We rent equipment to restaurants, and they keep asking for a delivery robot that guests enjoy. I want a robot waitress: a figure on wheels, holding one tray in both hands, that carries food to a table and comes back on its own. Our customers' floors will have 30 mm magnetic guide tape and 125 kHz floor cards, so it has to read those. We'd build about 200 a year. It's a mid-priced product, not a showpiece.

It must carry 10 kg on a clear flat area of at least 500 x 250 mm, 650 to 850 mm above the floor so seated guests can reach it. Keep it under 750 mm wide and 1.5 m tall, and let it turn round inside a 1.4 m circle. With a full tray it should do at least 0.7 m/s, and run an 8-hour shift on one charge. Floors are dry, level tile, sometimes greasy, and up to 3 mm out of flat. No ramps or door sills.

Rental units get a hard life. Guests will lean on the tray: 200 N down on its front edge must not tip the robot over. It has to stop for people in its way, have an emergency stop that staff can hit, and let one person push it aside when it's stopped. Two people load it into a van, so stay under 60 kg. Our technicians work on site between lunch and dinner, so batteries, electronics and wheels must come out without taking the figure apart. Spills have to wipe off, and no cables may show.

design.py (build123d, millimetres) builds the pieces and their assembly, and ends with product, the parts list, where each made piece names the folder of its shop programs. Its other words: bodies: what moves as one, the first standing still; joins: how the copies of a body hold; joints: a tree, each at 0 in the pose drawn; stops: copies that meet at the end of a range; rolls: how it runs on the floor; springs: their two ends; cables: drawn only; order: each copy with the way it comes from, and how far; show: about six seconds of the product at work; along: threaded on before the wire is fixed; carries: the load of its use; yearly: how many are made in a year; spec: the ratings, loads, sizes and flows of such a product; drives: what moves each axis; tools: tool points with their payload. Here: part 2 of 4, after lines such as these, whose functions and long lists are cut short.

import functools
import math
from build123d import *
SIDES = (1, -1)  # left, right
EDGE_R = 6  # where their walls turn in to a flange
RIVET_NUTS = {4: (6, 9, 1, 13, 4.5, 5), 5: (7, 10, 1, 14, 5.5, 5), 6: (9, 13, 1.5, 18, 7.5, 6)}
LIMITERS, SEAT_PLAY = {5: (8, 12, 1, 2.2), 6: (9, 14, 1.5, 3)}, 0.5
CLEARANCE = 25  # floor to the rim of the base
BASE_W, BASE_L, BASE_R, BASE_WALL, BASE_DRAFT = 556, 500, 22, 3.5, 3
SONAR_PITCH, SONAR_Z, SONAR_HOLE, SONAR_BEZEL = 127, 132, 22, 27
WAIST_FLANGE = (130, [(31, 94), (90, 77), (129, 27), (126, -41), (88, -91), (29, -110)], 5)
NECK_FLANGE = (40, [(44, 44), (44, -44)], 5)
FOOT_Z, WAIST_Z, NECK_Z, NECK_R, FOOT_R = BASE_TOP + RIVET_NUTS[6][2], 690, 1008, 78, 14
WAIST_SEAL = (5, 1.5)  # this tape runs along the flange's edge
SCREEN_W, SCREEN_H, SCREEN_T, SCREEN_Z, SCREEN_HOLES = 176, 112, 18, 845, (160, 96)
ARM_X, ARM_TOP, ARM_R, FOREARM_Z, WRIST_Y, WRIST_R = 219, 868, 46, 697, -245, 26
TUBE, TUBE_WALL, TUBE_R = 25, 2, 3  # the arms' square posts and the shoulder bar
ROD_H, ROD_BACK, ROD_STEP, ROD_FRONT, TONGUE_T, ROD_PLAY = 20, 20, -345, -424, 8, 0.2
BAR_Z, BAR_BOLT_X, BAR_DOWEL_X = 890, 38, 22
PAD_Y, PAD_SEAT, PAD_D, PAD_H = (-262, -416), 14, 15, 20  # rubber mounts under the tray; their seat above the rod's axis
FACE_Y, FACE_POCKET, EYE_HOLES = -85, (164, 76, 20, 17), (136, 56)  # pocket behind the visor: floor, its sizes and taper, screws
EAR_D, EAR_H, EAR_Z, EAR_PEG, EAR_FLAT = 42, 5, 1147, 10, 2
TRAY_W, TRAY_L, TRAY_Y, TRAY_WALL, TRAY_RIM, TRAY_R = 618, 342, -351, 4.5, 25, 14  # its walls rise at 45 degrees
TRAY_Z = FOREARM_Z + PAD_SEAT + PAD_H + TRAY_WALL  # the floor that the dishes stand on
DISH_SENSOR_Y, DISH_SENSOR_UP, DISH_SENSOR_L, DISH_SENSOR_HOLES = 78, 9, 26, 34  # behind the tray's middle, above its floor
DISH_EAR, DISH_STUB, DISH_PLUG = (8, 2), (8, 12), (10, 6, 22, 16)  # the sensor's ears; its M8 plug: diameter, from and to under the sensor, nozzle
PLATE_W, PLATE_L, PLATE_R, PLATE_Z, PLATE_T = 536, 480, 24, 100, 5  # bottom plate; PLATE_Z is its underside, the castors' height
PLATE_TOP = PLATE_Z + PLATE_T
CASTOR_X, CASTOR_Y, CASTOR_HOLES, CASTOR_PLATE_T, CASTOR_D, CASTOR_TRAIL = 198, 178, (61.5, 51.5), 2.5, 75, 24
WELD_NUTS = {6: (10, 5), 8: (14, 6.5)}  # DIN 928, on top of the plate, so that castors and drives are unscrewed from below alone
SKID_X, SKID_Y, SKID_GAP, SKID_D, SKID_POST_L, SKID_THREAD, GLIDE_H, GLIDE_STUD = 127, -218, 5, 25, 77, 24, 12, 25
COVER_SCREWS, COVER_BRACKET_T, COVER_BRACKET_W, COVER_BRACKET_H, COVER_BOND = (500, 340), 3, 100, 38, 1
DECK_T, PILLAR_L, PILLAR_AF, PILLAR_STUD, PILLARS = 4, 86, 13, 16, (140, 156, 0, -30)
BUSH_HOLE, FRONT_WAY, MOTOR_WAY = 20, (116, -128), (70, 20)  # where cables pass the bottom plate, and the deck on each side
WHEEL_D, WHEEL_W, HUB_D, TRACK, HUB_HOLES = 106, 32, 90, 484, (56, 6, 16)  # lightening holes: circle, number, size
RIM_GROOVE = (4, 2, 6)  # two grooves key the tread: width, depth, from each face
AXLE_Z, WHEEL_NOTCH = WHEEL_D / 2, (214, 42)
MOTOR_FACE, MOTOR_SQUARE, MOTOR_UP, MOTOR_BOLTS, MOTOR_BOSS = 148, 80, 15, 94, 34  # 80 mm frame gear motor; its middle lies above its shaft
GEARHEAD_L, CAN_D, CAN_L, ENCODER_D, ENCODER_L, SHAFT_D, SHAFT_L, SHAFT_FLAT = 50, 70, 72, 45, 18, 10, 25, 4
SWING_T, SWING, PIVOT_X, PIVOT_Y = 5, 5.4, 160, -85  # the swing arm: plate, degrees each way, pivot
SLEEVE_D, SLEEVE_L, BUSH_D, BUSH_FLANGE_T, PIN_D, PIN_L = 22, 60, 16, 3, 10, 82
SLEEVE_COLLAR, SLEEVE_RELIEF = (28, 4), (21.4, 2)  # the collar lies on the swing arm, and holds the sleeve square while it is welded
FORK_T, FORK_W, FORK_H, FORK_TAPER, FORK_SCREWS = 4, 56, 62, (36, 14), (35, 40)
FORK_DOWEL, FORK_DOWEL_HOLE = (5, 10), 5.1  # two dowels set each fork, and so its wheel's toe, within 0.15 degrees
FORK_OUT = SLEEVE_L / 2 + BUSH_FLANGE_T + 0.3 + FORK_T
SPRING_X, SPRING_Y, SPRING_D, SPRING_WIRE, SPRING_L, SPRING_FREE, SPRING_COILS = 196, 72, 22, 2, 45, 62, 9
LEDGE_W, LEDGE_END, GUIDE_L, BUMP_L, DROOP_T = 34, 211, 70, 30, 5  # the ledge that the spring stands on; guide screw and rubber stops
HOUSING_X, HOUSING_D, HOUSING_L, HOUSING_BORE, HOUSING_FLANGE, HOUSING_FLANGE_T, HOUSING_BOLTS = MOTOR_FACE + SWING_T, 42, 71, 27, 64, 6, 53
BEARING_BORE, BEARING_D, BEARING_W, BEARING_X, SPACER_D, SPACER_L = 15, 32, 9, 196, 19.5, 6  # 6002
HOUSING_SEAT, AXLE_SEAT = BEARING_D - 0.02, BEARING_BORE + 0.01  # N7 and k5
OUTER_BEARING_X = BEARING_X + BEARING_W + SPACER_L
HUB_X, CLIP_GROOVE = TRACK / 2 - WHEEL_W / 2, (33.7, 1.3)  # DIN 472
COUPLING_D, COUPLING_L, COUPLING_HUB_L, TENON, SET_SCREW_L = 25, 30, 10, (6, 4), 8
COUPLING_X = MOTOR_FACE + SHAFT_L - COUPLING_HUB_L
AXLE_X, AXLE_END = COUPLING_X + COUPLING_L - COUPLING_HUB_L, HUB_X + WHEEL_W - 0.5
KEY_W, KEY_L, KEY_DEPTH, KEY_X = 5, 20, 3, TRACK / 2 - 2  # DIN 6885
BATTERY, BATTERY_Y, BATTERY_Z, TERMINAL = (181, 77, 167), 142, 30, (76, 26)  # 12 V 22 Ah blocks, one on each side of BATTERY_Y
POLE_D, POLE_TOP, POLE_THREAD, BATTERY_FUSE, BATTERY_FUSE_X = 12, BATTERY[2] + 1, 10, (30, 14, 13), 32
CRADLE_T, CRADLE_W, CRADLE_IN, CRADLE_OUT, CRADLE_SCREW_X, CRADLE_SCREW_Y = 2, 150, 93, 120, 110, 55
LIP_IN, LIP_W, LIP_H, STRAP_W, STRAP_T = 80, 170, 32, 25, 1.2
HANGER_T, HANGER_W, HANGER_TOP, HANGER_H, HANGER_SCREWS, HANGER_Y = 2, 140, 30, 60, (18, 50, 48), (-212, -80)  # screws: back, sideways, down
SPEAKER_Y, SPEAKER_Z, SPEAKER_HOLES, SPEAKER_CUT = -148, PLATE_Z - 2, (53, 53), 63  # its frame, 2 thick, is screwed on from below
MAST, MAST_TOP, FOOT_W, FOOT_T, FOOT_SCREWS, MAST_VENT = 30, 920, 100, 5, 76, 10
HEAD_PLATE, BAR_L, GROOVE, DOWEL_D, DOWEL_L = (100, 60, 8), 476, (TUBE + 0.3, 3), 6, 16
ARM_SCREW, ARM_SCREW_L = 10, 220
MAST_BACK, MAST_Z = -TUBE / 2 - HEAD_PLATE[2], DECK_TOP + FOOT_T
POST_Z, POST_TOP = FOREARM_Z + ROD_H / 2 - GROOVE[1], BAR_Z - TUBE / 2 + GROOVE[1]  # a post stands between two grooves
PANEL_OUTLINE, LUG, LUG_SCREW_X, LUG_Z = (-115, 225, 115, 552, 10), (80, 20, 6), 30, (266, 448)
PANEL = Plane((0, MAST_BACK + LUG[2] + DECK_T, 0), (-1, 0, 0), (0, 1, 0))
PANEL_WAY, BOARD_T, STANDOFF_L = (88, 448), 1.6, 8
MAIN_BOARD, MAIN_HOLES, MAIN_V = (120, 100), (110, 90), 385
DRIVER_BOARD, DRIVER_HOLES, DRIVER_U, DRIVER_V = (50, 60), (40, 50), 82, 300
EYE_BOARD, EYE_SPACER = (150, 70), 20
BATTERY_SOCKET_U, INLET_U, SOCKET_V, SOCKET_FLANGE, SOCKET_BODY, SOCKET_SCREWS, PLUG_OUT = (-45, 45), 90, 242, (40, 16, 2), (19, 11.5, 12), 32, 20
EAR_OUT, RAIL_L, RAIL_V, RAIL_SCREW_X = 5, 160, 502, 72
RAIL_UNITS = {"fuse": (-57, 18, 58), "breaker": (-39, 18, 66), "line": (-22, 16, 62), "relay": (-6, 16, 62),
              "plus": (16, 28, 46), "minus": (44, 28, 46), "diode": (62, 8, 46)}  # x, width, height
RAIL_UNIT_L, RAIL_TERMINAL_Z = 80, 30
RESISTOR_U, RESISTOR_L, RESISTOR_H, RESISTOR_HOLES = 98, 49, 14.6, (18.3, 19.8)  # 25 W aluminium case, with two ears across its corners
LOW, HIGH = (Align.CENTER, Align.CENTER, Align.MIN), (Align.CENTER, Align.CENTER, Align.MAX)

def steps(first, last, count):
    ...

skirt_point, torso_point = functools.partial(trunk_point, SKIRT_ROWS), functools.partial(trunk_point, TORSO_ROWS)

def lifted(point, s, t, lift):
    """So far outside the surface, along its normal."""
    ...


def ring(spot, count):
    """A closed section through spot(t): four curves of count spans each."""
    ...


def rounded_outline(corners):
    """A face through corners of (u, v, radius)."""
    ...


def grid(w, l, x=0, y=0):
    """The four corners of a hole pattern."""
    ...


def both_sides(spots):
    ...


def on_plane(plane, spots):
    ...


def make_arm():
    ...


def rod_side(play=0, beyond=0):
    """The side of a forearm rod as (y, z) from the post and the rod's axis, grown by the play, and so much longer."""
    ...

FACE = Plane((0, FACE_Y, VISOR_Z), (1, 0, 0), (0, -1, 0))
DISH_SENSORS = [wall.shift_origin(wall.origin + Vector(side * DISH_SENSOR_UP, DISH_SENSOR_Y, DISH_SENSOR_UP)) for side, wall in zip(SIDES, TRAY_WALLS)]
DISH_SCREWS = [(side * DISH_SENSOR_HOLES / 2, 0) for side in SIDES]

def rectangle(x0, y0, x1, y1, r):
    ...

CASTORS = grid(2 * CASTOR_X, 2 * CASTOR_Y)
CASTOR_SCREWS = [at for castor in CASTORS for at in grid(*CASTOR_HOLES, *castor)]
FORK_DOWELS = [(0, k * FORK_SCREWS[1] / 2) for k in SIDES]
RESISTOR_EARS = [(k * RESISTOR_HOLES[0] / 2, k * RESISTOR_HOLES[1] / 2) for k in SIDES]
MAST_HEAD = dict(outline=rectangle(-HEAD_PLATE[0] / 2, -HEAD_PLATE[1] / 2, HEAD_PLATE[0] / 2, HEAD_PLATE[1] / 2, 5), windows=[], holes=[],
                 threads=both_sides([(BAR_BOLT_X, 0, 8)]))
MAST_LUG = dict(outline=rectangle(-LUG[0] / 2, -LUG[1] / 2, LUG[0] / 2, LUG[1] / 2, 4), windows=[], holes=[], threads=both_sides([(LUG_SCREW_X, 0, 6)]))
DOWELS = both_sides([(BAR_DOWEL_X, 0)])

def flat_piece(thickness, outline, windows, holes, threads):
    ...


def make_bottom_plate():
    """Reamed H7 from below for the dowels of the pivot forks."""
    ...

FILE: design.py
def make_mast_head():
    """Reamed H7 for its dowels, after welding."""
    with BuildPart() as head:
        add(flat_piece(HEAD_PLATE[2], **MAST_HEAD))
        with Locations(Plane.XY.offset(HEAD_PLATE[2])), Locations(*DOWELS):
            CounterSinkHole(DOWEL_D / 2, DOWEL_D / 2 + 0.5, counter_sink_angle=90)
    return head.part


def make_mast_lug():
    return flat_piece(LUG[2], **MAST_LUG)


# A bent piece: thickness (also its inside radius), width along Y, the corners (x, z) of the face that has the metal on its left,
# and holes of (x, y, z, diameter) on that face; a taper takes so much length and width off the corners of legs that hang down
BRACKET_OUT = BASE_W / 2 - (PLATE_TOP - CLEARANCE) * math.tan(math.radians(BASE_DRAFT)) - BASE_WALL - COVER_BOND - COVER_SCREWS[0] / 2
COVER_BRACKET = dict(thickness=COVER_BRACKET_T, width=COVER_BRACKET_W, holes=[(0, 0, 0, 8.7)],
                     corners=[(-12, 0), (BRACKET_OUT, 0), (BRACKET_OUT - COVER_BRACKET_H * math.tan(math.radians(BASE_DRAFT)), COVER_BRACKET_H)])
PIVOT_FORK = dict(thickness=FORK_T, width=FORK_W, taper=FORK_TAPER, corners=[(FORK_OUT, -FORK_H), (FORK_OUT, 0), (-FORK_OUT, 0), (-FORK_OUT, -FORK_H)],
                  holes=[*[(x, y, 0, 5.5) for x, y in grid(*FORK_SCREWS)], *both_sides([(FORK_OUT, 0, AXLE_Z - PLATE_Z, PIN_D)])])
SENSOR_HANGER = dict(thickness=HANGER_T, width=HANGER_W, corners=[(HANGER_TOP, 0), (0, 0), (0, -HANGER_H)],
                     holes=[hole for side in SIDES for hole in ((HANGER_SCREWS[0], side * HANGER_SCREWS[1], 0, 5.5), (0, side * HANGER_SCREWS[1], -HANGER_SCREWS[2], 4.5))])


CRADLE_FLOOR = BATTERY_Z - PLATE_Z
CRADLE_HALF = [(CRADLE_IN + CRADLE_T, CRADLE_FLOOR), (CRADLE_IN + CRADLE_T, 0), (CRADLE_OUT, 0)]
BATTERY_CRADLE = dict(thickness=CRADLE_T, width=CRADLE_W, corners=[(-x, z) for x, z in CRADLE_HALF[::-1]] + CRADLE_HALF,
                      holes=both_sides([(CRADLE_SCREW_X, k * CRADLE_SCREW_Y, 0, 6) for k in SIDES]))
CRADLE_LIPS = [(side * (LIP_IN + CRADLE_T), CRADLE_FLOOR + z) for side, z in ((-1, LIP_H), (-1, 0), (1, 0), (1, LIP_H))]  # (y, z), across the floor


def bent_section(thickness, corners):
    ways = [(Vector(*b) - Vector(*a)).normalized() for a, b in zip(corners, corners[1:])]
    near, far = [], []
    for at, a, b in zip(corners, ways[:1] + ways, ways + ways[-1:]):
        turn = a.cross(b).Z
        radii = (0, 0) if abs(turn) < 1e-6 else (2 * thickness, thickness) if turn > 0 else (thickness, 2 * thickness)
        across = Vector(*at) + Vector(-a.Y - b.Y, a.X + b.X) * (thickness / (1 + a.dot(b)))
        near.append((*at, radii[0]))
        far.append((across.X, across.Y, radii[1]))
    return rounded_outline(near + far[::-1])


def leg_of(corners, x, z):
    """The number of the leg that a point lies on."""
    return next(k for k, (a, b) in enumerate(zip(corners, corners[1:])) if math.dist(a, (x, z)) + math.dist((x, z), b) - math.dist(a, b) < 1e-6)


def bent_piece(thickness, width, corners, holes, taper=None):
    with BuildPart() as piece:
        with BuildSketch(Plane.XZ):
            add(bent_section(thickness, corners))
        extrude(amount=width / 2, both=True)
        if taper:
            end = corners[0][1]
            half = [(width / 2 - taper[1], end), (width / 2, end + taper[0]), (width / 2, 0)]
            with BuildSketch(Plane.YZ):
                Polygon(*half, *[(-y, z) for y, z in half[::-1]], align=None)
            extrude(amount=width, both=True, mode=Mode.INTERSECT)
        for x, y, z, d in holes:
            a, b = corners[leg_of(corners, x, z):][:2]
            with Locations(Plane((x, y, z), z_dir=(a[1] - b[1], 0, b[0] - a[0]))):
                Cylinder(d / 2, 3 * thickness, mode=Mode.SUBTRACT)
    return piece.part


def make_cover_bracket():
    return bent_piece(**COVER_BRACKET)


def make_pivot_fork():
    with BuildPart() as fork:
        add(bent_piece(**PIVOT_FORK))
        with Locations(*FORK_DOWELS):
            CounterSinkHole(FORK_DOWEL_HOLE / 2, FORK_DOWEL_HOLE / 2 + LEAD_IN, counter_sink_angle=90)
    return fork.part


def make_sensor_hanger():
    return bent_piece(**SENSOR_HANGER)


def make_battery_cradle():
    """Its lips stop the batteries fore and aft, clear of the bottom plate's edge."""
    with BuildPart() as cradle:
        add(bent_piece(**BATTERY_CRADLE))
        with BuildSketch(Plane.YZ):
            add(bent_section(CRADLE_T, CRADLE_LIPS))
        extrude(amount=LIP_W / 2, both=True)
    return cradle.part


# ---------------------------------------------------------------- drive
MOTOR_SCREWS = grid(MOTOR_BOLTS / math.sqrt(2), MOTOR_BOLTS / math.sqrt(2), 0, MOTOR_UP)
HOUSING_SCREWS = [(HOUSING_BOLTS / 2 * math.cos(a), HOUSING_BOLTS / 2 * math.sin(a)) for a in steps(0, 1.5 * math.pi, 3)]
LEDGE_TOP = PLATE_Z - SPRING_L - AXLE_Z  # above the axle
LEDGE_ROOT, LEDGE_FRONT, LEDGE_BACK = LEDGE_TOP - 2 * SWING_T, SPRING_Y - LEDGE_W / 2, SPRING_Y + LEDGE_W / 2
# The swing arm's web from the axle, as (y, z, radius); the ledge is bent from between its first and its last corner
SWING_WEB = [(LEDGE_FRONT, LEDGE_ROOT, 0), (LEDGE_FRONT, LEDGE_ROOT - 6, 3), (44, LEDGE_ROOT - 6, 3), (44, 58, 8), (-43, 58, 8), (-55, 18, 8),
             (PIVOT_Y - 18, 18, 17), (PIVOT_Y - 18, -18, 17), (-40, -35, 40), (30, -35, 40), (LEDGE_BACK, -30, 8), (LEDGE_BACK, LEDGE_ROOT, 0)]
SWING_HOLES = [(0, 0, MOTOR_BOSS + 0.2), (PIVOT_Y, 0, SLEEVE_D + 0.3)]
SWING_THREADS = [*[(*at, 5) for at in MOTOR_SCREWS], *[(*at, 4) for at in HOUSING_SCREWS]]
GUIDE_HOLE = 12


@functools.cache
def make_swing_arm_left():
    """From the axis of the motor's shaft, at the motor's face."""
    with BuildPart() as arm:
        with BuildSketch(Plane.YZ):
            add(rounded_outline(SWING_WEB))
            for y, z, d in SWING_HOLES + SWING_THREADS:
                with Locations((y, z)):
                    Circle(d / 2, mode=Mode.SUBTRACT)
        extrude(amount=SWING_T)
        with BuildSketch(Plane.XZ.offset(-SPRING_Y)):
            add(bent_section(SWING_T, [(LEDGE_END - MOTOR_FACE, LEDGE_TOP), (0, LEDGE_TOP), (0, LEDGE_ROOT - 1)]))
        extrude(amount=LEDGE_W / 2, both=True)
        with Locations((SPRING_X - MOTOR_FACE, SPRING_Y, LEDGE_TOP)):
            Hole(GUIDE_HOLE / 2)
    return arm.part


def make_swing_arm_right():
    with BuildPart() as arm:
        add(mirror(make_swing_arm_left(), Plane.YZ, mode=Mode.PRIVATE))
    return arm.part


def turned(profile):
    """A body of revolution about Z, from its half section of (radius, z)."""
    with BuildPart() as body:
        with BuildSketch(Plane.XZ):
            Polygon(*profile, align=None)
        revolve(axis=Axis.Z)
    return body.part


LEAD_IN = 0.5


def ring_profile(bore, d, length):
    a, b, c = bore / 2, d / 2, LEAD_IN
    return [(a + c, 0), (b - c, 0), (b, c), (b, length - c), (b - c, length), (a + c, length), (a, length - c), (a, c)]


SLEEVE_SHOULDER = HOUSING_X - PIVOT_X + SLEEVE_L / 2


def make_pivot_sleeve():
    """From its inner end. Reamed H7 for the bushes after welding, in a jig that locates on the motor's face."""
    with BuildPart() as sleeve:
        add(turned(ring_profile(BUSH_D, SLEEVE_D, SLEEVE_L)))
        with Locations((0, 0, SLEEVE_SHOULDER)):
            add(washer(SLEEVE_RELIEF[0], *SLEEVE_COLLAR))
        with Locations((0, 0, SLEEVE_SHOULDER - SLEEVE_RELIEF[1])):
            add(washer(SLEEVE_RELIEF[0], SLEEVE_COLLAR[0], SLEEVE_RELIEF[1]), mode=Mode.SUBTRACT)
    return sleeve.part


def make_spacer():
    return turned(ring_profile(BEARING_BORE + 0.1, SPACER_D, SPACER_L))


PIN_R, PIN_GROOVE = PIN_D / 2 - 0.015, (9.6, 1.1)  # runs in the bushes; DIN 471 grooves
PIN_CLIP = FORK_OUT + 0.3


def make_pivot_pin():
    half = [(PIN_R, PIN_CLIP), (PIN_GROOVE[0] / 2, PIN_CLIP), (PIN_GROOVE[0] / 2, PIN_CLIP + PIN_GROOVE[1]), (PIN_R, PIN_CLIP + PIN_GROOVE[1]),
            (PIN_R, PIN_L / 2 - LEAD_IN), (PIN_R - LEAD_IN, PIN_L / 2), (0, PIN_L / 2)]
    return turned([(r, -z) for r, z in half[::-1]] + half)


SPIGOT_L, SEAT_Z, GROOVE_Z = 1.5, BEARING_X - HOUSING_X, OUTER_BEARING_X + BEARING_W - HOUSING_X


def make_bearing_housing():
    """From the face that lies on the swing arm."""
    bore, seat, spigot, flange, body = (d / 2 for d in (HOUSING_BORE, HOUSING_SEAT, MOTOR_BOSS, HOUSING_FLANGE, HOUSING_D))
    with BuildPart() as housing:
        add(turned([(bore, -SPIGOT_L), (spigot - LEAD_IN, -SPIGOT_L), (spigot, LEAD_IN - SPIGOT_L), (spigot, 0), (flange, 0), (flange, HOUSING_FLANGE_T - LEAD_IN),
                    (flange - LEAD_IN, HOUSING_FLANGE_T), (body, HOUSING_FLANGE_T), (body, HOUSING_L - LEAD_IN), (body - LEAD_IN, HOUSING_L),
                    (seat + LEAD_IN, HOUSING_L), (seat, HOUSING_L - LEAD_IN), (seat, SEAT_Z), (bore, SEAT_Z)]))
        with Locations((0, 0, GROOVE_Z)):
            Cylinder(CLIP_GROOVE[0] / 2, CLIP_GROOVE[1], align=LOW, mode=Mode.SUBTRACT)
        with Locations(*HOUSING_SCREWS):
            Cylinder(4.5 / 2, HOUSING_FLANGE_T, align=LOW, mode=Mode.SUBTRACT)
    return housing.part


AXLE_L, AXLE_SHOULDER, AXLE_SEAT_END = AXLE_END - AXLE_X, BEARING_X - AXLE_X, OUTER_BEARING_X + BEARING_W - AXLE_X
AXLE_SLIP_R, STUB_R, STUB_FLAT_L, END_THREAD, PILOT_BEYOND = BEARING_BORE / 2 - 0.015, SHAFT_D / 2 - 0.01, COUPLING_HUB_L - 1, 14, 3


def make_axle():
    """From its inner end: a stub with a flat, like the motor's shaft, takes the coupling."""
    collar, seat = SPACER_D / 2, AXLE_SEAT / 2
    with BuildPart() as axle:
        add(turned([(0, 0), (STUB_R - LEAD_IN, 0), (STUB_R, LEAD_IN), (STUB_R, COUPLING_HUB_L), (collar - LEAD_IN, COUPLING_HUB_L), (collar, COUPLING_HUB_L + LEAD_IN),
                    (collar, AXLE_SHOULDER), (seat, AXLE_SHOULDER), (seat, AXLE_SEAT_END),
                    (AXLE_SLIP_R, AXLE_SEAT_END + 1), (AXLE_SLIP_R, AXLE_L - LEAD_IN), (AXLE_SLIP_R - LEAD_IN, AXLE_L), (3, AXLE_L),
                    (3, AXLE_L - END_THREAD), (2.5, AXLE_L - END_THREAD), (2.5, AXLE_L - END_THREAD - PILOT_BEYOND), (0, AXLE_L - END_THREAD - PILOT_BEYOND)]))
        with Locations((SHAFT_FLAT, 0, 0)):
            Box(SHAFT_D, SHAFT_D, STUB_FLAT_L, align=(Align.MIN, Align.CENTER, Align.MIN), mode=Mode.SUBTRACT)
        with BuildSketch(Plane((BEARING_BORE / 2 - KEY_DEPTH, 0, KEY_X - AXLE_X), (0, 0, 1), (1, 0, 0))):
            SlotOverall(KEY_L, KEY_W)
        extrude(amount=KEY_W, mode=Mode.SUBTRACT)
    return axle.part


HUB_KEYWAY = BEARING_BORE / 2 + 2.3


def hub_blank():
    """The hub without its holes; the land between its grooves is knurled."""
    r, (width, depth, land) = HUB_D / 2, RIM_GROOVE
    half = [(0, 0), (r - LEAD_IN, 0), (r, LEAD_IN), (r, land), (r - depth, land), (r - depth, land + width), (r, land + width)]
    return turned(half + [(x, WHEEL_W - z) for x, z in half[::-1]])


def make_hub():
    with BuildPart() as hub:
        add(hub_blank())
        with Locations(Plane.XY.reverse(), Plane.XY.offset(WHEEL_W)):
            CounterSinkHole(BEARING_BORE / 2, BEARING_BORE / 2 + LEAD_IN, counter_sink_angle=90)
        Box(HUB_KEYWAY, KEY_W, WHEEL_W, align=(Align.MIN, Align.CENTER, Align.MIN), mode=Mode.SUBTRACT)
        with PolarLocations(HUB_HOLES[0] / 2, HUB_HOLES[1]):
            Cylinder(HUB_HOLES[2] / 2, WHEEL_W, align=LOW, mode=Mode.SUBTRACT)
    return hub.part


def make_tread():
    """Vulcanised onto the primed hub: it shrinks tight, and fills grooves and knurl."""
    with BuildPart() as tread:
        Cylinder(WHEEL_D / 2, WHEEL_W, align=LOW)
        fillet(tread.edges().filter_by(GeomType.CIRCLE), 4)
        add(hub_blank(), mode=Mode.SUBTRACT)
    return tread.part


def make_spring():
    with BuildPart() as spring:
        Cylinder(SPRING_D / 2, SPRING_L, align=LOW)
        Hole(SPRING_D / 2 - SPRING_WIRE)
    return spring.part


# ---------------------------------------------------------------- pillars, mast, arm skeleton, ears, boards
PILLAR_THREAD, PILLAR_RELIEF = 16, (6.2, 2)


def make_pillar():
    """A hexagon with an M8 stud below and an M8 hole above."""
    with BuildPart() as pillar:
        with BuildSketch():
            RegularPolygon(PILLAR_AF / 2, 6, major_radius=False)
        extrude(amount=PILLAR_L)
        add(turned([(0, 0), (0, -PILLAR_STUD), (3, -PILLAR_STUD), (4, 1 - PILLAR_STUD), (4, -PILLAR_RELIEF[1]),
                    (PILLAR_RELIEF[0] / 2, -PILLAR_RELIEF[1]), (PILLAR_RELIEF[0] / 2, 0)]))
        with Locations((0, 0, PILLAR_L)):
            Hole(4, PILLAR_THREAD)
            Hole(3.4, PILLAR_THREAD + PILOT_BEYOND)
    return pillar.part


def make_skid_post():
    """Aluminium, which leaves the tape's field alone; both ends are tapped M8."""
    r, floor = SKID_D / 2, SKID_THREAD + PILOT_BEYOND
    half = [(0, floor), (3.4, floor), (3.4, SKID_THREAD), (4, SKID_THREAD), (4, 0), (r - LEAD_IN, 0), (r, LEAD_IN)]
    return turned(half + [(x, SKID_POST_L - z) for x, z in half[::-1]])


def square_tube(size, length):
    """Up from z = 0."""
    with BuildPart() as tube:
        with BuildSketch():
            RectangleRounded(size, size, TUBE_R)
            RectangleRounded(size - 2 * TUBE_WALL, size - 2 * TUBE_WALL, TUBE_R - TUBE_WALL, mode=Mode.SUBTRACT)
        extrude(amount=length)
    return tube.part


MAST_TUBE, POST_TUBE = (MAST, MAST_TOP - MAST_Z), (TUBE, POST_TOP - POST_Z)


def make_mast():
    return square_tube(*MAST_TUBE)


def make_arm_post():
    """Its ends are milled square. One M10 screw of class 8.8, at 35 N m, draws it between forearm rod and shoulder bar with 17 kN:
    the joints stay shut up to 120 N m, and a full tray asks 21 of each arm."""
    return square_tube(*POST_TUBE)


def post_groove(place):
    """The cutter for a groove along the place's Y that keeps a post from turning, with its lead-in. +Z points out of the metal."""
    half, depth = GROOVE[0] / 2, GROOVE[1]
    side = [(half, -depth), (half, -LEAD_IN), (half + LEAD_IN, 0)]
    with BuildPart() as cutter:
        with BuildSketch(Plane.XZ):
            Polygon(*side, *[(-x, z) for x, z in side[::-1]], align=None)
        extrude(amount=TUBE, both=True)
    return cutter.part.moved(place)


# Holes of the shoulder bar: where each begins, the way it faces, diameter, countersink
BAR_HOLES = [((x, -TUBE / 2, 0), (0, -1, 0), d, d + 2) for x, d in both_sides([(BAR_BOLT_X, 8.4), (BAR_DOWEL_X, DOWEL_D + 0.2)])]
BAR_THREADS = both_sides([(ARM_X, 0, GROOVE[1] - TUBE / 2)])


def make_shoulder_bar():
    """Solid, so that its screws can be drawn tight. It hangs on two dowels while they go in."""
    with BuildPart() as bar:
        Box(BAR_L, TUBE, TUBE)
        add([post_groove(Location((side * ARM_X, 0, -TUBE / 2), (180, 0, 0))) for side in SIDES], mode=Mode.SUBTRACT)
        for at, way, d, sink in [*BAR_HOLES, *[(at, (0, 0, -1), ARM_SCREW, ARM_SCREW + 2) for at in BAR_THREADS]]:
            with Locations(Plane(at, z_dir=way)):
                CounterSinkHole(d / 2, sink / 2, counter_sink_angle=90)
    return bar.part


def make_forearm_rod():
    """Along Y from the post, which stands in its groove; tapped through for the rubber mounts."""
    with BuildPart() as rod:
        with BuildSketch(Plane.YZ):
            Polygon(*rod_side(), align=None)
        extrude(amount=TUBE / 2, both=True)
        add(post_groove(Location((0, 0, ROD_H / 2), (0, 0, 90))), mode=Mode.SUBTRACT)
        with Locations((0, 0, -ROD_H / 2)):
            Cylinder((ARM_SCREW + 0.5) / 2, ROD_H, align=LOW, mode=Mode.SUBTRACT)
        with Locations(*[(0, y, ROD_H / 2) for y in PAD_Y]):
            Hole(2)
    return rod.part


EAR_RIM, EAR_PEG_L = 2, 5
EAR_DOME = ((EAR_D / 2) ** 2 + (EAR_H - EAR_RIM) ** 2) / (2 * (EAR_H - EAR_RIM))


def make_ear():
    with BuildPart() as ear:
        with BuildSketch(Plane.XZ):
            with BuildLine():
                Polyline((0, EAR_H), (0, -EAR_PEG_L), (EAR_PEG / 2, -EAR_PEG_L), (EAR_PEG / 2, 0), (EAR_D / 2, 0), (EAR_D / 2, EAR_RIM))
                RadiusArc((EAR_D / 2, EAR_RIM), (0, EAR_H), -EAR_DOME)
            make_face()
        revolve(axis=Axis.Z)
    return ear.part


BOARD_R = 3


def bare_board(size, holes, d):
    return flat_piece(BOARD_T, rectangle(-size[0] / 2, -size[1] / 2, size[0] / 2, size[1] / 2, BOARD_R), [], [(*at, d) for at in grid(*holes)], [])


def make_main_board():
    return bare_board(MAIN_BOARD, MAIN_HOLES, 3.2)


def make_driver_board():
    return bare_board(DRIVER_BOARD, DRIVER_HOLES, 3.2)


def make_eye_board():
    return bare_board(EYE_BOARD, EYE_HOLES, 4.3)


# ---------------------------------------------------------------- bought: fasteners
PITCH = {3: 0.5, 4: 0.7, 5: 0.8, 6: 1, 8: 1.25}
HEADS = {"ISO4762": {4: (7, 4), 5: (8.5, 5), 6: (10, 6), 8: (13, 8), 10: (16, 10)}, "ISO7380": {3: (5.7, 1.65), 4: (7.6, 2.2), 5: (9.5, 2.75), 6: (10.5, 3.3)},
         "ISO7045": {3: (5.6, 2.4), 4: (8, 3.1)}, "ISO10642": {4: (8.96, 2.48)}}
NUTS, NYLON_COLLARS = {3: (5.5, 2.4), 6: (10, 5.2), 8: (13, 6.8)}, {3: (5.2, 4.4, 1.6), 6: (9.4, 8, 1.8), 8: (12.2, 10.4, 2.4)}


def hex_socket(across, top, depth):
    with BuildPart() as socket:
        with BuildSketch(Plane.XY.offset(top)):
            RegularPolygon(across / 2, 6, major_radius=False)
        extrude(amount=-depth)
    return socket.part


@functools.cache
def screw(standard, size, length):
    (head, height), r = HEADS[standard][size], size / 2
    top = {"ISO4762": [(r, 0), (head / 2, 0), (head / 2, 0.9 * height), (head / 2 - 0.1 * height, height), (0, height)],
           "ISO7380": [(r, 0), (head / 2, 0), (head / 2, 0.15 * height), (0.42 * head, 0.55 * height), (0.24 * head, height), (0, height)],
           "ISO7045": [(r, 0), (head / 2, 0), (head / 2, 0.45 * height), (0.3 * head, height), (0, height)],
           "ISO10642": [(r, -height), (head / 2, 0), (0, 0)]}[standard]
    with BuildPart() as body:
        add(turned([(0, -length), (r - 0.4, -length), (r, 0.4 - length), *top]))
        add(hex_socket((0.75 if standard == "ISO4762" else 0.6) * size, top[-1][1], height / 2), mode=Mode.SUBTRACT)
    return body.part


def make_set_screw():
    with BuildPart() as body:
        add(turned([(0, -SET_SCREW_L), (1.5, -SET_SCREW_L), (2, 0.5 - SET_SCREW_L), (2, 0), (0, 0)]))
        add(hex_socket(2, 0, 2.5), mode=Mode.SUBTRACT)
    return body.part


def make_flange_bolt():
    """M6 x 12."""
    with BuildPart() as body:
        with BuildSketch():
            RegularPolygon(10 / 2, 6, major_radius=False)
        extrude(amount=6.6)
        add(turned([(0, -12), (2.3, -12), (3, -11), (3, 0), (7.1, 0), (7.1, 1.1), (5, 2), (0, 2)]))
    return body.part


@functools.cache
def dowel(d, length):
    r, c = d / 2 + 0.005, d / 10  # m6
    return turned([(0, 0), (r - c, 0), (r, c), (r, length - c), (r - c, length), (0, length)])


def make_guide_screw():
    """From its shoulder: the thread points down."""
    with BuildPart() as body:
        add(turned([(0, -11), (3, -11), (3, -2.6), (2.3, -2.6), (2.3, 0), (4, 0), (4, GUIDE_L), (6.5, GUIDE_L), (6.5, GUIDE_L + 5.5), (0, GUIDE_L + 5.5)]))
        add(hex_socket(4, GUIDE_L + 5.5, 3.3), mode=Mode.SUBTRACT)
    return body.part


@functools.cache
def hexagon(across, height, bore):
    with BuildPart() as body:
        with BuildSketch():
            RegularPolygon(across / 2, 6, major_radius=False)
            Circle(bore / 2, mode=Mode.SUBTRACT)
        extrude(amount=height)
    return body.part


@functools.cache
def weld_nut(size):
    across, height = WELD_NUTS[size]
    with BuildPart() as body:
        Box(across, across, height, align=LOW)
        chamfer(body.edges().filter_by(Axis.Z), 1)
        Hole(size / 2)
    return body.part


@functools.cache
def lock_nut(size):
    (_, height), (root, top, collar) = NUTS[size], NYLON_COLLARS[size]
    with BuildPart() as body:
        add(hexagon(*NUTS[size], size))
        add(turned([(size / 2, height), (root / 2, height), (top / 2, height + collar), (size / 2, height + collar)]))
    return body.part


@functools.cache
def washer(bore, d, thickness):
    return turned([(bore / 2, 0), (d / 2, 0), (d / 2, thickness), (bore / 2, thickness)])


@functools.cache
def rivet_nut(size):
    hole, head, height, length, thread, _ = RIVET_NUTS[size]
    end, neck = height - length, 0.55 * size
    return turned([(size / 2, end), (hole / 2 - 0.05, end), (hole / 2 - 0.05, 0), (head / 2, 0), (head / 2, height), (neck, height),
                   (neck, end + thread), (size / 2, end + thread)])


@functools.cache
def limiter(size):
    """From the floor of its seat. Its sleeve bears on the rivet nut's head."""
    sleeve, flange, t, wall = LIMITERS[size]
    bore, r = 0.55 * size, sleeve / 2 + 0.02
    return turned([(bore, -wall), (r - 0.3, -wall), (r, 0.3 - wall), (r, 0), (flange / 2, 0), (flange / 2, t), (bore, t)])


def foam_ring(w, l, r, tape, thickness):
    """Foam tape laid in a ring, before it is squeezed."""
    with BuildPart() as seal:
        with BuildSketch():
            RectangleRounded(w, l, r)
            RectangleRounded(w - 2 * tape, l - 2 * tape, r - tape, mode=Mode.SUBTRACT)
        extrude(amount=thickness)
    return seal.part


def make_waist_seal():
    def edge(inset):
        return ring(lambda t: Vector(*tuple(lifted(torso_point, 0, t, -inset))[:2]), 6)

    tape, thickness = WAIST_SEAL
    with BuildPart() as seal:
        extrude(Face(edge(EDGE_R), [edge(EDGE_R + tape)]), amount=thickness, dir=(0, 0, 1))
    return seal.part


def make_bracket_bond():
    """The bed of adhesive on a cover bracket's upright leg, from the bracket's screw."""
    (foot, _), (top, height) = COVER_BRACKET["corners"][1:]
    low = 2 * COVER_BRACKET_T
    start = foot + (top - foot) * low / height
    with BuildPart() as bond:
        with BuildSketch(Plane.XZ):
            Polygon((start, low), (start + COVER_BOND, low), (top + COVER_BOND, height), (top, height), align=None)
        extrude(amount=COVER_BRACKET_W / 2, both=True)
    return bond.part


def make_clinch_nut():
    return turned([(3, -0.9), (4.35, -0.9), (4.35, 0), (5.5, 0), (5.5, 4), (3, 4)])


def make_standoff():
    with BuildPart() as body:
        with BuildSketch():
            RegularPolygon(5.5 / 2, 6, major_radius=False, rotation=30)
        extrude(amount=STANDOFF_L)
        Cylinder(1.5, 6, align=HIGH)
        with Locations((0, 0, STANDOFF_L)):
            Hole(1.5, 6)
    return body.part


def make_key():
    with BuildPart() as key:
        with BuildSketch():
            SlotOverall(KEY_L, KEY_W)
        extrude(amount=KEY_W)
    return key.part


def make_shaft_clip():
    r = PIN_GROOVE[0] / 2
    with BuildPart() as clip:
        with BuildSketch():
            with Locations((0, 0.36)):
                Circle(r + 1.44)
            with Locations((0, -r - 0.8)):
                RectangleRounded(8.4, 4.6, 1)
            Circle(r, mode=Mode.SUBTRACT)
            Rectangle(2.4, 4 * r, align=(Align.CENTER, Align.MAX), mode=Mode.SUBTRACT)
            with Locations((-2.7, -6), (2.7, -6)):
                Circle(0.75, mode=Mode.SUBTRACT)
        extrude(amount=1)
    return clip.part


def make_bore_clip():
    r = CLIP_GROOVE[0] / 2
    with BuildPart() as clip:
        with BuildSketch():
            Circle(r)
            with Locations((0, -0.64)):
                Circle(r - 2.56, mode=Mode.SUBTRACT)
            with Locations((-5.8, -12.7), (5.8, -12.7)):
                Circle(2.5)
                Circle(1.25, mode=Mode.SUBTRACT)
            Rectangle(6.6, 2 * r, align=(Align.CENTER, Align.MAX), mode=Mode.SUBTRACT)
        extrude(amount=1.2)
    return clip.part


def make_bush():
    """From the underside of its flange; its outside is s7."""
    r = BUSH_D / 2 + 0.02
    return turned([(PIN_D / 2, -7), (r - 0.4, -7), (r, -6.6), (r, 0), (11, 0), (11, BUSH_FLANGE_T), (PIN_D / 2, BUSH_FLANGE_T)])


def make_inner_ring():
    return washer(BEARING_BORE, 20.4, BEARING_W)


def make_outer_ring():
    return washer(21, BEARING_D, BEARING_W)


def snap_bush(panel):
    """It guards cables from the edge of a hole; four slit fingers catch under the plate."""
    r, length = BUSH_HOLE / 2 - 0.1, panel + 5
    with BuildPart() as bush:
        add(turned([(r - 1.1, -length), (r - 0.3, -length), (r + 0.6, -panel - 0.1), (r, -panel - 0.1), (r, 0), (r + 2, 0), (r + 2, 1), (r + 1, 2), (r, 2), (r - 1.1, 1)]))
        with PolarLocations(r, 4):
            Box(4, 3, length, align=HIGH, mode=Mode.SUBTRACT)
    return bush.part


def make_mount_stud():
    return turned([(0, -10), (2, -10), (2, 0), (PAD_D / 2 - 0.3, 0), (PAD_D / 2 - 0.3, 1.5), (0, 1.5)])

def make_mount_rubber():
    return turned([(0, 1.5), (PAD_D / 2, 1.5), (PAD_D / 2, PAD_H - 1.5), (3.1, PAD_H - 1.5), (3.1, PAD_H - 7), (0, PAD_H - 7)])


def make_mount_nut():
    return turned([(0, PAD_H - 7), (3.1, PAD_H - 7), (3.1, PAD_H - 1.5), (PAD_D / 2 - 0.3, PAD_H - 1.5), (PAD_D / 2 - 0.3, PAD_H), (2, PAD_H), (2, PAD_H - 6), (0, PAD_H - 6)])


def strap_loop(lift):
    """The strap's way round cradle and batteries, as (y, z, radius) from the middle of the batteries' underside."""
    half = [(LIP_IN + CRADLE_T + lift, -CRADLE_T - lift, 2 * CRADLE_T + lift), (LIP_IN + CRADLE_T + lift, LIP_H + 2, 20 + lift), (BATTERY[1] + lift, BATTERY[2] + lift, 3 + lift)]
    return half + [(-y, z, r) for y, z, r in half[::-1]]


def make_battery_strap():
    with BuildPart() as strap:
        with BuildSketch(Plane.YZ):
            add(rounded_outline(strap_loop(STRAP_T)))
            add(rounded_outline(strap_loop(0)), mode=Mode.SUBTRACT)
        extrude(amount=STRAP_W / 2, both=True)
    return strap.part


def make_strap_buckle():
    """From the top of the webbing; its thumb lever lies between its cheeks."""
    with BuildPart() as buckle:
        with BuildSketch(Plane.YZ):
            add(rounded_outline([(-20, 0, 0), (20, 0, 0), (20, 11, 5), (-20, 6, 3)]))
        extrude(amount=STRAP_W / 2 + 3, both=True)
        with Locations((0, 4, 6)):
            Box(STRAP_W, 24, 6, align=LOW, mode=Mode.SUBTRACT)
    return buckle.part


# ---------------------------------------------------------------- bought: castors, motors
def make_castor_plate():
    """Its top is at z = 0; the wheel trails at -X."""
    with BuildPart() as plate:
        with BuildSketch():
            RectangleRounded(67, 77, 6)
            with Locations(*grid(*CASTOR_HOLES[::-1])):
                Circle(4.1, mode=Mode.SUBTRACT)
        extrude(amount=-CASTOR_PLATE_T)
        add(turned([(0, -CASTOR_PLATE_T), (0, -16.6), (4.8, -16.6), (7.4, -14.2), (5, -14.2), (5, -6.6), (23, -6.6), (18, -CASTOR_PLATE_T)]))  # race and king pin
    return plate.part


CASTOR_AXLE = Location((-CASTOR_TRAIL, 0, CASTOR_D / 2 - PLATE_Z), (90, 0, 0))


def make_castor_fork():
    crown, hub, sheet = -11.5, 32, 2.5
    with BuildPart() as fork:
        with BuildSketch(Plane.YZ), Locations((0, crown - PLATE_Z)):
            RectangleRounded(hub + 2 * sheet, 2 * PLATE_Z, 2.5 * sheet)
            RectangleRounded(hub, 2 * PLATE_Z - 2 * sheet, 1.5 * sheet, mode=Mode.SUBTRACT)
        extrude(amount=CASTOR_D, both=True)
        with BuildSketch(Plane.XZ):
            add(rounded_outline([(25, crown, 0), (-25, crown, 0), (-CASTOR_TRAIL - 13, -73, 9), (6 - CASTOR_TRAIL, -73, 12), (25, crown - 9, 0)]))
        extrude(amount=CASTOR_D, both=True, mode=Mode.INTERSECT)
        with Locations((0, 0, crown)):  # lower ball race
            Cone(25, 23, 4.8, align=LOW)
            Cylinder(5.1, 20, mode=Mode.SUBTRACT)
        with Locations(CASTOR_AXLE):  # axle bolt, with its head and nut
            Cylinder(4, hub + 2 * sheet + 12)
        for side in SIDES:
            with BuildSketch(Plane(CASTOR_AXLE).offset(side * (hub / 2 + sheet))):
                RegularPolygon(6.4, 6, major_radius=False)
            extrude(amount=side * 5.2)
    return fork.part


def make_castor_wheel():
    with BuildPart() as wheel:
        with Locations(CASTOR_AXLE):
            Cylinder(CASTOR_D / 2, 25)
        fillet(wheel.edges().filter_by(GeomType.CIRCLE), 4)
        with Locations(CASTOR_AXLE * Pos(0, 0, 12.5), CASTOR_AXLE * Pos(0, 0, -12.5)):
            Cylinder(25, 15, mode=Mode.SUBTRACT)
        with Locations(CASTOR_AXLE):
            Cylinder(9.2, 31.6)
            Cylinder(4.1, 40, mode=Mode.SUBTRACT)
    return wheel.part


def make_glide_stud():
    """From the top of its base, into which it is moulded."""
    return turned([(0, 3 - GLIDE_H), (4, 3 - GLIDE_H), (4, GLIDE_STUD - 0.75), (3.25, GLIDE_STUD), (0, GLIDE_STUD)])


def make_glide_base():
    r = SKID_D / 2
    with BuildPart() as base:
        with Locations((0, 0, -GLIDE_H)):
            add(turned([(0, 0), (r - 0.6, 0), (r, 0.6), (r, 3), (r - 1, 4), (9, 4), (8.2, GLIDE_H / 2), (4, GLIDE_H / 2), (4, 3), (0, 3)]))
        with Locations((0, 0, -GLIDE_H / 2)):
            add(hexagon(14, GLIDE_H / 2, 8))
    return base.part


def make_motor_case():
    """From the middle of its shaft on the mounting face: gearhead, motor and encoder cap lie behind it, along -Z."""
    with BuildPart() as case:
        with BuildSketch():
            with Locations((0, MOTOR_UP)):
                RectangleRounded(MOTOR_SQUARE, MOTOR_SQUARE, 6)
            with Locations(*MOTOR_SCREWS):
                Circle(5.5 / 2, mode=Mode.SUBTRACT)
        extrude(amount=-GEARHEAD_L)
        for z, d, length in ((-GEARHEAD_L, CAN_D, CAN_L), (-GEARHEAD_L - CAN_L, ENCODER_D, ENCODER_L)):
            with Locations((0, MOTOR_UP, z)):
                Cylinder(d / 2, length, align=HIGH)
            chamfer(case.edges().sort_by(Axis.Z)[0], 2)
        Cylinder(MOTOR_BOSS / 2, 3, align=LOW)
        Cylinder(SHAFT_D / 2 + 0.02, 40, mode=Mode.SUBTRACT)
    return case.part


def make_motor_shaft():
    with BuildPart() as shaft:
        add(turned([(0, -19.9), (SHAFT_D / 2 - 0.01, -19.9), (SHAFT_D / 2 - 0.01, SHAFT_L - LEAD_IN), (SHAFT_D / 2 - LEAD_IN, SHAFT_L), (0, SHAFT_L)]))
        with Locations((0, -SHAFT_FLAT, 7)):
            Box(SHAFT_D, SHAFT_D, SHAFT_L, align=(Align.CENTER, Align.MAX, Align.MIN), mode=Mode.SUBTRACT)
    return shaft.part


def make_coupling_hub():
    """From its outer face. Its tenon runs along X, and its set screw comes from -Y."""
    with BuildPart() as hub:
        Cylinder(COUPLING_D / 2, COUPLING_HUB_L + TENON[1], align=LOW)
        with Locations((0, 0, COUPLING_HUB_L)), GridLocations(0, COUPLING_D + TENON[0], 1, 2):
            Box(COUPLING_D, COUPLING_D, TENON[1], align=LOW, mode=Mode.SUBTRACT)
        with Locations(Plane.XY.reverse()):
            CounterSinkHole(SHAFT_D / 2, SHAFT_D / 2 + LEAD_IN, counter_sink_angle=90)
        with Locations((0, 0, COUPLING_HUB_L / 2)):
            Cylinder(2, COUPLING_D, rotation=(90, 0, 0), align=LOW, mode=Mode.SUBTRACT)
    return hub.part


def make_coupling_disc():
    """From its middle; the slots in its two faces cross."""
    half = COUPLING_L / 2 - COUPLING_HUB_L - 0.1
    with BuildPart() as disc:
        Cylinder(COUPLING_D / 2, 2 * half)
        Hole(SHAFT_D / 2 + 0.5)
        with Locations(Location((0, 0, -half)), Location((0, 0, half), (0, 0, 90))):
            Box(COUPLING_D + 2, TENON[0] + 0.02, 2 * TENON[1], mode=Mode.SUBTRACT)
    return disc.part


# ---------------------------------------------------------------- bought: electrics
POLES = both_sides([(TERMINAL[0], -TERMINAL[1], POLE_TOP)])  # plus, minus


def make_battery():
    length, width, height = BATTERY
    with BuildPart() as battery:
        Box(length, width, height, align=LOW)
        fillet(battery.edges(), 3)
        with Locations(*both_sides([(TERMINAL[0] + 5, -TERMINAL[1] - 4, height)])):  # a step at each terminal
            Box(30, 26, 12, align=HIGH, mode=Mode.SUBTRACT)
        with Locations(*POLES):
            Cylinder(POLE_D / 2, POLE_TOP - height + 12, align=HIGH)
            Hole(2.5, POLE_THREAD)
        with Locations((0, 10, height)):  # the carrying strap lies flush, over a hollow for the fingers
            Box(110, 36, 10, align=HIGH, mode=Mode.SUBTRACT)
            Box(110, 16, 2, align=HIGH)
    return battery.part


def make_pole_boot():
    """From the top of a pole, which it grips. It covers screw and lug; the lead leaves along +X."""
    r = POLE_D / 2
    with BuildPart() as boot:
        with Locations((0, 0, -8)):
            Cylinder(r + 2, 14, align=LOW)
        fillet(boot.edges().sort_by(Axis.Z)[-1], 2)
        with Locations((0, 0, BATTERY[2] - POLE_TOP)):
            Box(RING_L + 4, 8, 6.5, align=(Align.MIN, Align.CENTER, Align.MIN))
            Box(RING_L + 4, 4.4, 5, align=(Align.MIN, Align.CENTER, Align.MIN), mode=Mode.SUBTRACT)
        with Locations((0, 0, -8)):
            Cylinder(r - 0.15, 12, align=LOW, mode=Mode.SUBTRACT)
    return boot.part


def make_battery_fuse():
    """An in-line holder, with a cap over its blade fuse; the lead runs through it along X."""
    length, width, height = BATTERY_FUSE
    with BuildPart() as holder:
        Box(length, width, height / 2, align=LOW)
        Box(length - 6, width - 2, height, align=LOW)
        fillet(holder.edges().filter_by(Axis.Z), 2)
    return holder.part


def plug_nose(poles, play):
    """The outline that keys a plug: for two poles it is rounded at one end, for three along one side."""
    x, y = 7.8 + play, 4 + play
    return rounded_outline([(-x, -y, 0.5), (x, -y, 3.5 if poles == 2 else 0.5), (x, y, 3.5), (-x, y, 0.5 if poles == 2 else 3.5)])


@functools.cache
def panel_socket(poles):
    """From the underside of its flange."""
    with BuildPart() as socket:
        with BuildSketch():
            RectangleRounded(*SOCKET_FLANGE[:2], 3)
            with GridLocations(SOCKET_SCREWS, 0, 2, 1):
                Circle(1.7, mode=Mode.SUBTRACT)
        extrude(amount=SOCKET_FLANGE[2])
        with BuildSketch():
            RectangleRounded(*SOCKET_BODY[:2], 1)
        extrude(amount=-SOCKET_BODY[2])
        with BuildSketch(Plane.XY.offset(SOCKET_FLANGE[2])):
            add(plug_nose(poles, 0.05))
        extrude(amount=-8.5, mode=Mode.SUBTRACT)
    return socket.part


@functools.cache
def lead_plug(poles):
    """From the underside of its socket's flange."""
    with BuildPart() as plug_body:
        with BuildSketch(Plane.XY.offset(SOCKET_FLANGE[2])):
            add(plug_nose(poles, 0))
        extrude(amount=-8)
        with BuildSketch(Plane.XY.offset(SOCKET_FLANGE[2])):
            RectangleRounded(18, 11, 2)
        extrude(amount=PLUG_OUT - SOCKET_FLANGE[2])
    return plug_body.part


HUNG_THREAD = 10


def hung_box(length, depth, height):
    """A sensor that is screwed to the face of a hanger at y = 0, with its tapped holes at z = 0."""
    with BuildPart() as box:
        with Locations((0, 0, 10)):
            Box(length, depth, height, align=(Align.CENTER, Align.MAX, Align.MAX))
        fillet(box.edges().filter_by(Axis.Z), 3)
        with Locations(*[Plane((side * HANGER_SCREWS[1], 0, 0), z_dir=(0, 1, 0)) for side in SIDES]):
            Hole(2, HUNG_THREAD)
    return box.part


def make_tape_sensor():
    return hung_box(180, 17, 37)


def make_card_reader():
    return hung_box(120, 40, 32)


def make_speaker():
    """From the front of its frame, which lies under the plate; the magnet goes up through the plate's hole."""
    with BuildPart() as speaker:
        with BuildSketch():
            RectangleRounded(66, 66, 7)
            with Locations(*grid(*SPEAKER_HOLES)):
                Circle(1.8, mode=Mode.SUBTRACT)
        extrude(amount=2)
        add(turned([(0, 2), (30, 2), (25.5, 21), (21.5, 21), (21.5, 24), (22.5, 24), (22.5, 32), (21.5, 32), (21.5, 35), (0, 35)]))
        add(turned([(0, 0), (28, 0), (9.6, 16), (0, 13)]), mode=Mode.SUBTRACT)
        with Locations((0, 26, 21)):  # solder tags
            Box(10, 9, 1.5)
    return speaker.part


def make_sonar_head():
    """From the underside of its bezel; the barb of its rubber sleeve catches behind the wall."""
    r, bezel, barb = SONAR_HOLE / 2, SONAR_BEZEL / 2, -BASE_WALL - 0.2
    return turned([(0, -20), (r - 1, -20), (r - 0.5, -10), (r + 0.8, barb), (r, barb), (r, 0), (bezel, 0), (bezel, 1), (bezel - 2, 4), (8.2, 4), (8.2, 3), (7.5, 3), (7.5, 4.5), (0, 4.5)])


def boxed_module(box):
    length, width, height = box[2:]
    with BuildPart() as module:
        Box(length, width, height, align=LOW)
        fillet(module.edges().filter_by(Axis.Z), 2)
        with BuildSketch():
            SlotCenterToCenter(length + 2 * EAR_OUT, 9)
            with GridLocations(length + 2 * EAR_OUT, 0, 2, 1):
                Circle(1.7, mode=Mode.SUBTRACT)
        extrude(amount=2)
    return module.part


RAIL_HALF = [(13.5, 0), (13.5, 6.5), (17.5, 6.5), (17.5, 7.5), (12.5, 7.5), (12.5, 1)]  # EN 60715 top hat, 35 x 7.5


def make_rail():
    with BuildPart() as rail:
        with BuildSketch(Plane.YZ):
            Polygon(*RAIL_HALF, *[(-y, z) for y, z in RAIL_HALF[::-1]], align=None)
        extrude(amount=RAIL_L / 2, both=True)
        with Locations(*both_sides([(RAIL_SCREW_X, 0)])):
            Hole(4.5 / 2)
    return rail.part


def rail_unit(name):
    """From the underside of the rail; two latches in its foot snap over the rail's lips."""
    _, width, height = RAIL_UNITS[name]
    half = [(20.5, 18), (20.5, 3), (RAIL_UNIT_L / 2, 3), (RAIL_UNIT_L / 2, 42), (22.5, 42), (22.5, height)]
    foot = [(16.3, 7.5), (16.3, 18), (17.5, 18), (17.5, 6.5), (16.9, 6.5), (17.6, 4), (18.7, 4), (18.7, 18)]
    with BuildPart() as unit:
        with BuildSketch(Plane.YZ):
            Polygon(*foot, *half, *[(-y, z) for y, z in (foot + half)[::-1]], align=None)
        extrude(amount=width / 2, both=True)
        with Locations(*[(0, side * 31, 42) for side in SIDES]):  # terminal screws
            Hole(3, 3)
    return unit.part


def make_resistor():
    with BuildPart() as resistor:
        Box(27.3, 14, RESISTOR_H, align=LOW)
        chamfer(resistor.edges().filter_by(Axis.X).group_by(Axis.Z)[-1], 3)
        with BuildSketch(), Locations(*RESISTOR_EARS):
            RectangleRounded(9, 8, 1)
            Circle(1.6, mode=Mode.SUBTRACT)
        extrude(amount=2)
        with Locations((0, 0, RESISTOR_H / 2)):  # solder pins
            Cylinder(1, RESISTOR_L, rotation=(0, 90, 0))
    return resistor.part


RING_T, RING_BARREL, RING_L = 0.75, 3.3, 11


def make_ring_terminal():
    """The lead leaves along +X."""
    with BuildPart() as ring_terminal:
        with BuildSketch():
            Circle(4)
            Rectangle(6.8, 2.8, align=(Align.MIN, Align.CENTER))
            Circle(5.3 / 2, mode=Mode.SUBTRACT)
        extrude(amount=RING_T)
        with BuildSketch(Plane.YZ.offset(RING_L)), Locations((0, RING_BARREL / 2)):
            Circle(RING_BARREL / 2)
            Circle(RING_BARREL / 2 - RING_T, mode=Mode.SUBTRACT)
        extrude(amount=-4.8)
    return ring_terminal.part


def make_screen():
    """From its back."""
    with BuildPart() as screen:
        with BuildSketch():
            RectangleRounded(SCREEN_W, SCREEN_H, 8)
        extrude(amount=SCREEN_T)
        chamfer(screen.edges().group_by(Axis.Z)[-1], 1.5)
        with Locations((0, 0, SCREEN_T)):
            Box(148, 86, 1, align=HIGH, mode=Mode.SUBTRACT)
            with Locations(*grid(*SCREEN_HOLES)):
                CounterBoreHole(4.5 / 2, 4.2, SCREEN_T - 5)
    return screen.part


def make_dish_sensor():
    """From the middle of its base, which lies on the tray's wall; its lens looks level, across the tray."""
    with BuildPart() as sensor:
        with BuildSketch(Plane.YZ):
            Polygon((-10, 0), (13, 0), (13, 13), (-2, 13), (-10, 5), align=None)
        extrude(amount=DISH_SENSOR_L / 2, both=True)
        fillet(sensor.edges().filter_by(lambda edge: edge.center().Z > 1), 1.5)
        with Locations(Plane((0, -6, 9), z_dir=(0, -1, 1))):
            Cylinder(3, 2, mode=Mode.SUBTRACT)
        with BuildSketch():
            SlotCenterToCenter(DISH_SENSOR_HOLES, DISH_EAR[0])
            with Locations(*DISH_SCREWS):
                Circle(3.2 / 2, mode=Mode.SUBTRACT)
        extrude(amount=DISH_EAR[1])
        Cylinder(DISH_STUB[0] / 2, DISH_STUB[1], align=HIGH)  # its connector passes the wall
    return sensor.part


def make_dish_plug():
    """From the base of its sensor; the lead leaves down the wall, and the tray comes off once it is undone."""
    d, near, far, nozzle = DISH_PLUG
    with BuildPart() as plug_body:
        with Locations((0, 0, -near)):
            Cylinder(d / 2, far - near, align=HIGH)
            Cylinder(DISH_STUB[0] / 2, DISH_STUB[1] - near + 1, align=HIGH, mode=Mode.SUBTRACT)
        with Locations((0, 0, d / 2 - far)):
            Cylinder(3, nozzle, rotation=(90, 0, 0), align=LOW)
    return plug_body.part


STOP_TRAVEL, STOP_DEEP, POWER_TRAVEL, POWER_DEEP, SOCKET_DEEP = 5, 47, 2.5, 37, 12
SOCKET_PINS = [Vector(3.8, 0).rotate(Axis.Z, 120 * k) for k in range(3)]


def make_stop_body():
    return turned([(0, -13), (11, -13), (11, 0), (14.75, 0), (14.75, 10), (13.75, 11), (9.17, 11), (9.17, 5), (0, 5)])


def make_stop_head():
    with BuildPart() as head:
        with Locations((0, 0, 20)):
            Cylinder(20, 19, align=LOW)
        fillet(head.edges().sort_by(Axis.Z)[-1], 9.5)
        with Locations((0, 0, 10.2)):
            Cylinder(9.02, 12, align=LOW)
    return head.part


def make_stop_contacts():
    with BuildPart() as contacts:
        with Locations((0, 0, -13)):
            Box(29.5, 29.5, 6, align=HIGH)
            Box(9.7, 38, STOP_DEEP - 13, align=HIGH)
    return contacts.part


def make_power_body():
    with BuildPart() as body:
        add(turned([(0, -30), (8.5, -30), (8.5, -16), (9.5, -16), (9.5, 0), (11, 0), (11, 1.2), (10.2, 2), (7.35, 2), (7.35, -3.1), (0, -3.1)]))
        with Locations((0, 0, -30)), Locations((0, 0), *grid(6.7, 6.7)):  # solder tabs
            Box(0.5, 2.8, POWER_DEEP - 30, align=HIGH)
    return body.part


def make_power_button():
    return turned([(0, -0.5), (7.25, -0.5), (7.25, 2.3), (0, 2.3)])


def make_charge_socket():
    """From its flange, which lies on the inside of the wall."""
    with BuildPart() as socket:
        add(turned([(0, -7.5), (8, -7.5), (8, -2.5), (9.5, -2.5), (9.5, 0), (8, 0), (8, 11.5), (6.6, 11.5), (6.6, 1), (0, 1)]))
        with Locations((0, 0, -SOCKET_DEEP)), Locations(*SOCKET_PINS):
            Cylinder(1, SOCKET_DEEP + 9.5, align=LOW)
    return socket.part


# ---------------------------------------------------------------- places
UP, DOWN, AHEAD, BACK = (0, 0, 1), (0, 0, -1), (0, -1, 0), (0, 1, 0)


def facing(way, x, y, z):
    """A place whose +Z points that way."""
    return Plane((x, y, z), (1, 0, 0) if way[0] == 0 else (0, 1, 0), way).location


def ups(spots, z):
    return [facing(UP, x, y, z) for x, y in spots]


def downs(spots, z):
    return [facing(DOWN, x, y, z) for x, y in spots]


def off(planes, by=0):
    return [plane.offset(by).location for plane in planes]


def outward(x, spots=((0, 0),), inward=False):
    """On each side, at (y, z) from the axle: +Z points away from the middle, and +Y up."""
    return [Plane((side * x, y, AXLE_Z + z), (0, way, 0), (way, 0, 0)).location for side in SIDES for way in [-side if inward else side] for y, z in spots]


def pivot_ends(half):
    """At both ends of each pivot, facing away from its middle."""
    return [facing((side * end, 0, 0), side * (PIVOT_X + end * half), PIVOT_Y, AXLE_Z) for side in SIDES for end in (1, -1)]


def on_tray(plane):
    return Plane(plane.origin + Vector(0, TRAY_Y, TRAY_Z), plane.x_dir, plane.z_dir)


SPRINGS = both_sides([(SPRING_X, SPRING_Y)])
CASTOR_PLACES = [Location((x, y, PLATE_Z), (0, 0, -90)) for x, y in CASTORS]
PADS = [(side * ARM_X, y) for side in SIDES for y in PAD_Y]
WALL_SENSORS = [on_tray(plane) for plane in DISH_SENSORS]
EYE_BOARD_PLANE = FACE.offset(RIVET_NUTS[4][2] + EYE_SPACER)
BATTERIES = [Location((0, BATTERY_Y + side * BATTERY[1] / 2, BATTERY_Z), (0, 0, 90 - 90 * side)) for side in SIDES]  # rear, front: their poles lie toward each other
POLE_PLACES = [battery * Location(at, (0, 0, 90 + 90 * side)) for battery in BATTERIES for at, side in zip(POLES, SIDES)]
FUSE_PLACES = [battery * Pos(BATTERY_FUSE_X, -TERMINAL[1], BATTERY[2]) for battery in BATTERIES]
HUB_PLACES = [place * hub for place in outward(COUPLING_X) for hub in (Location(), Plane((0, 0, COUPLING_L), (0, -1, 0), (0, 0, -1)).location)]
SHELL_JOINTS = ((WAIST_FLANGE, WAIST_Z), (NECK_FLANGE, NECK_Z))


def on_panel(spots, out=0, turn=0):
    return [PANEL.location * Location((u, v, out), (0, 0, turn)) for u, v in spots]


def under_dish_screws(by):
    return [place for seat in WALL_SENSORS for place in off(on_plane(seat, DISH_SCREWS), -TRAY_WALL - by)]


def on_rail(name):
    return on_panel([(RAIL_UNITS[name][0], RAIL_V)])[0]


if __name__ == "__main__":
    castor_plate, castor_fork, castor_wheel = make_castor_plate(), make_castor_fork(), make_castor_wheel()
    pillar, battery, hanger, standoff, driver = make_pillar(), make_battery(), make_sensor_hanger(), make_standoff(), make_driver_board()
    fork, pin, shaft_clip, sleeve, bush = make_pivot_fork(), make_pivot_pin(), make_shaft_clip(), make_pivot_sleeve(), make_bush()
    motor, shaft, housing, axle, spacer = make_motor_case(), make_motor_shaft(), make_bearing_housing(), make_axle(), make_spacer()
    inner, outer, bore_clip, key, hub, tread = make_inner_ring(), make_outer_ring(), make_bore_clip(), make_key(), make_hub(), make_tread()
    coupling_hub, coupling_disc, set_screw = make_coupling_hub(), make_coupling_disc(), make_set_screw()
    spring, guide, deck_bush, lug = make_spring(), make_guide_screw(), snap_bush(DECK_T), make_mast_lug()
    ring_terminal, boot, battery_fuse, flange_bolt, dish_plug = make_ring_terminal(), make_pole_boot(), make_battery_fuse(), make_flange_bolt(), make_dish_plug()
    bracket, bond, clinch, sonar, ear, dish_sensor = make_cover_bracket(), make_bracket_bond(), make_clinch_nut(), make_sonar_head(), make_ear(), make_dish_sensor()
    arm, post, rod, stud, rubber, mount_nut = make_arm(), make_arm_post(), make_forearm_rod(), make_mount_stud(), make_mount_rubber(), make_mount_nut()
    skid_post, glide_stud, glide_base = make_skid_post(), make_glide_stud(), make_glide_base()
    brackets = [Location((x, y, PLATE_TOP), (0, 0, 0 if x > 0 else 180)) for x, y in grid(*COVER_SCREWS)]
    bearings = [place for pair in zip(outward(BEARING_X), outward(OUTER_BEARING_X)) for place in pair]

    assembly = Compound(children=[
        Pos(0, 0, PLATE_Z) * make_bottom_plate(),  # Bottom plate-1
        *[place * castor_plate for place in CASTOR_PLACES],  # Castor plate
        *[place * castor_fork for place in CASTOR_PLACES],  # Castor fork
        *[place * castor_wheel for place in CASTOR_PLACES],  # Castor wheel
        *[place * screw("ISO4762", 8, 16) for place in downs(CASTOR_SCREWS, PLATE_Z - CASTOR_PLATE_T)],  # Castor screw
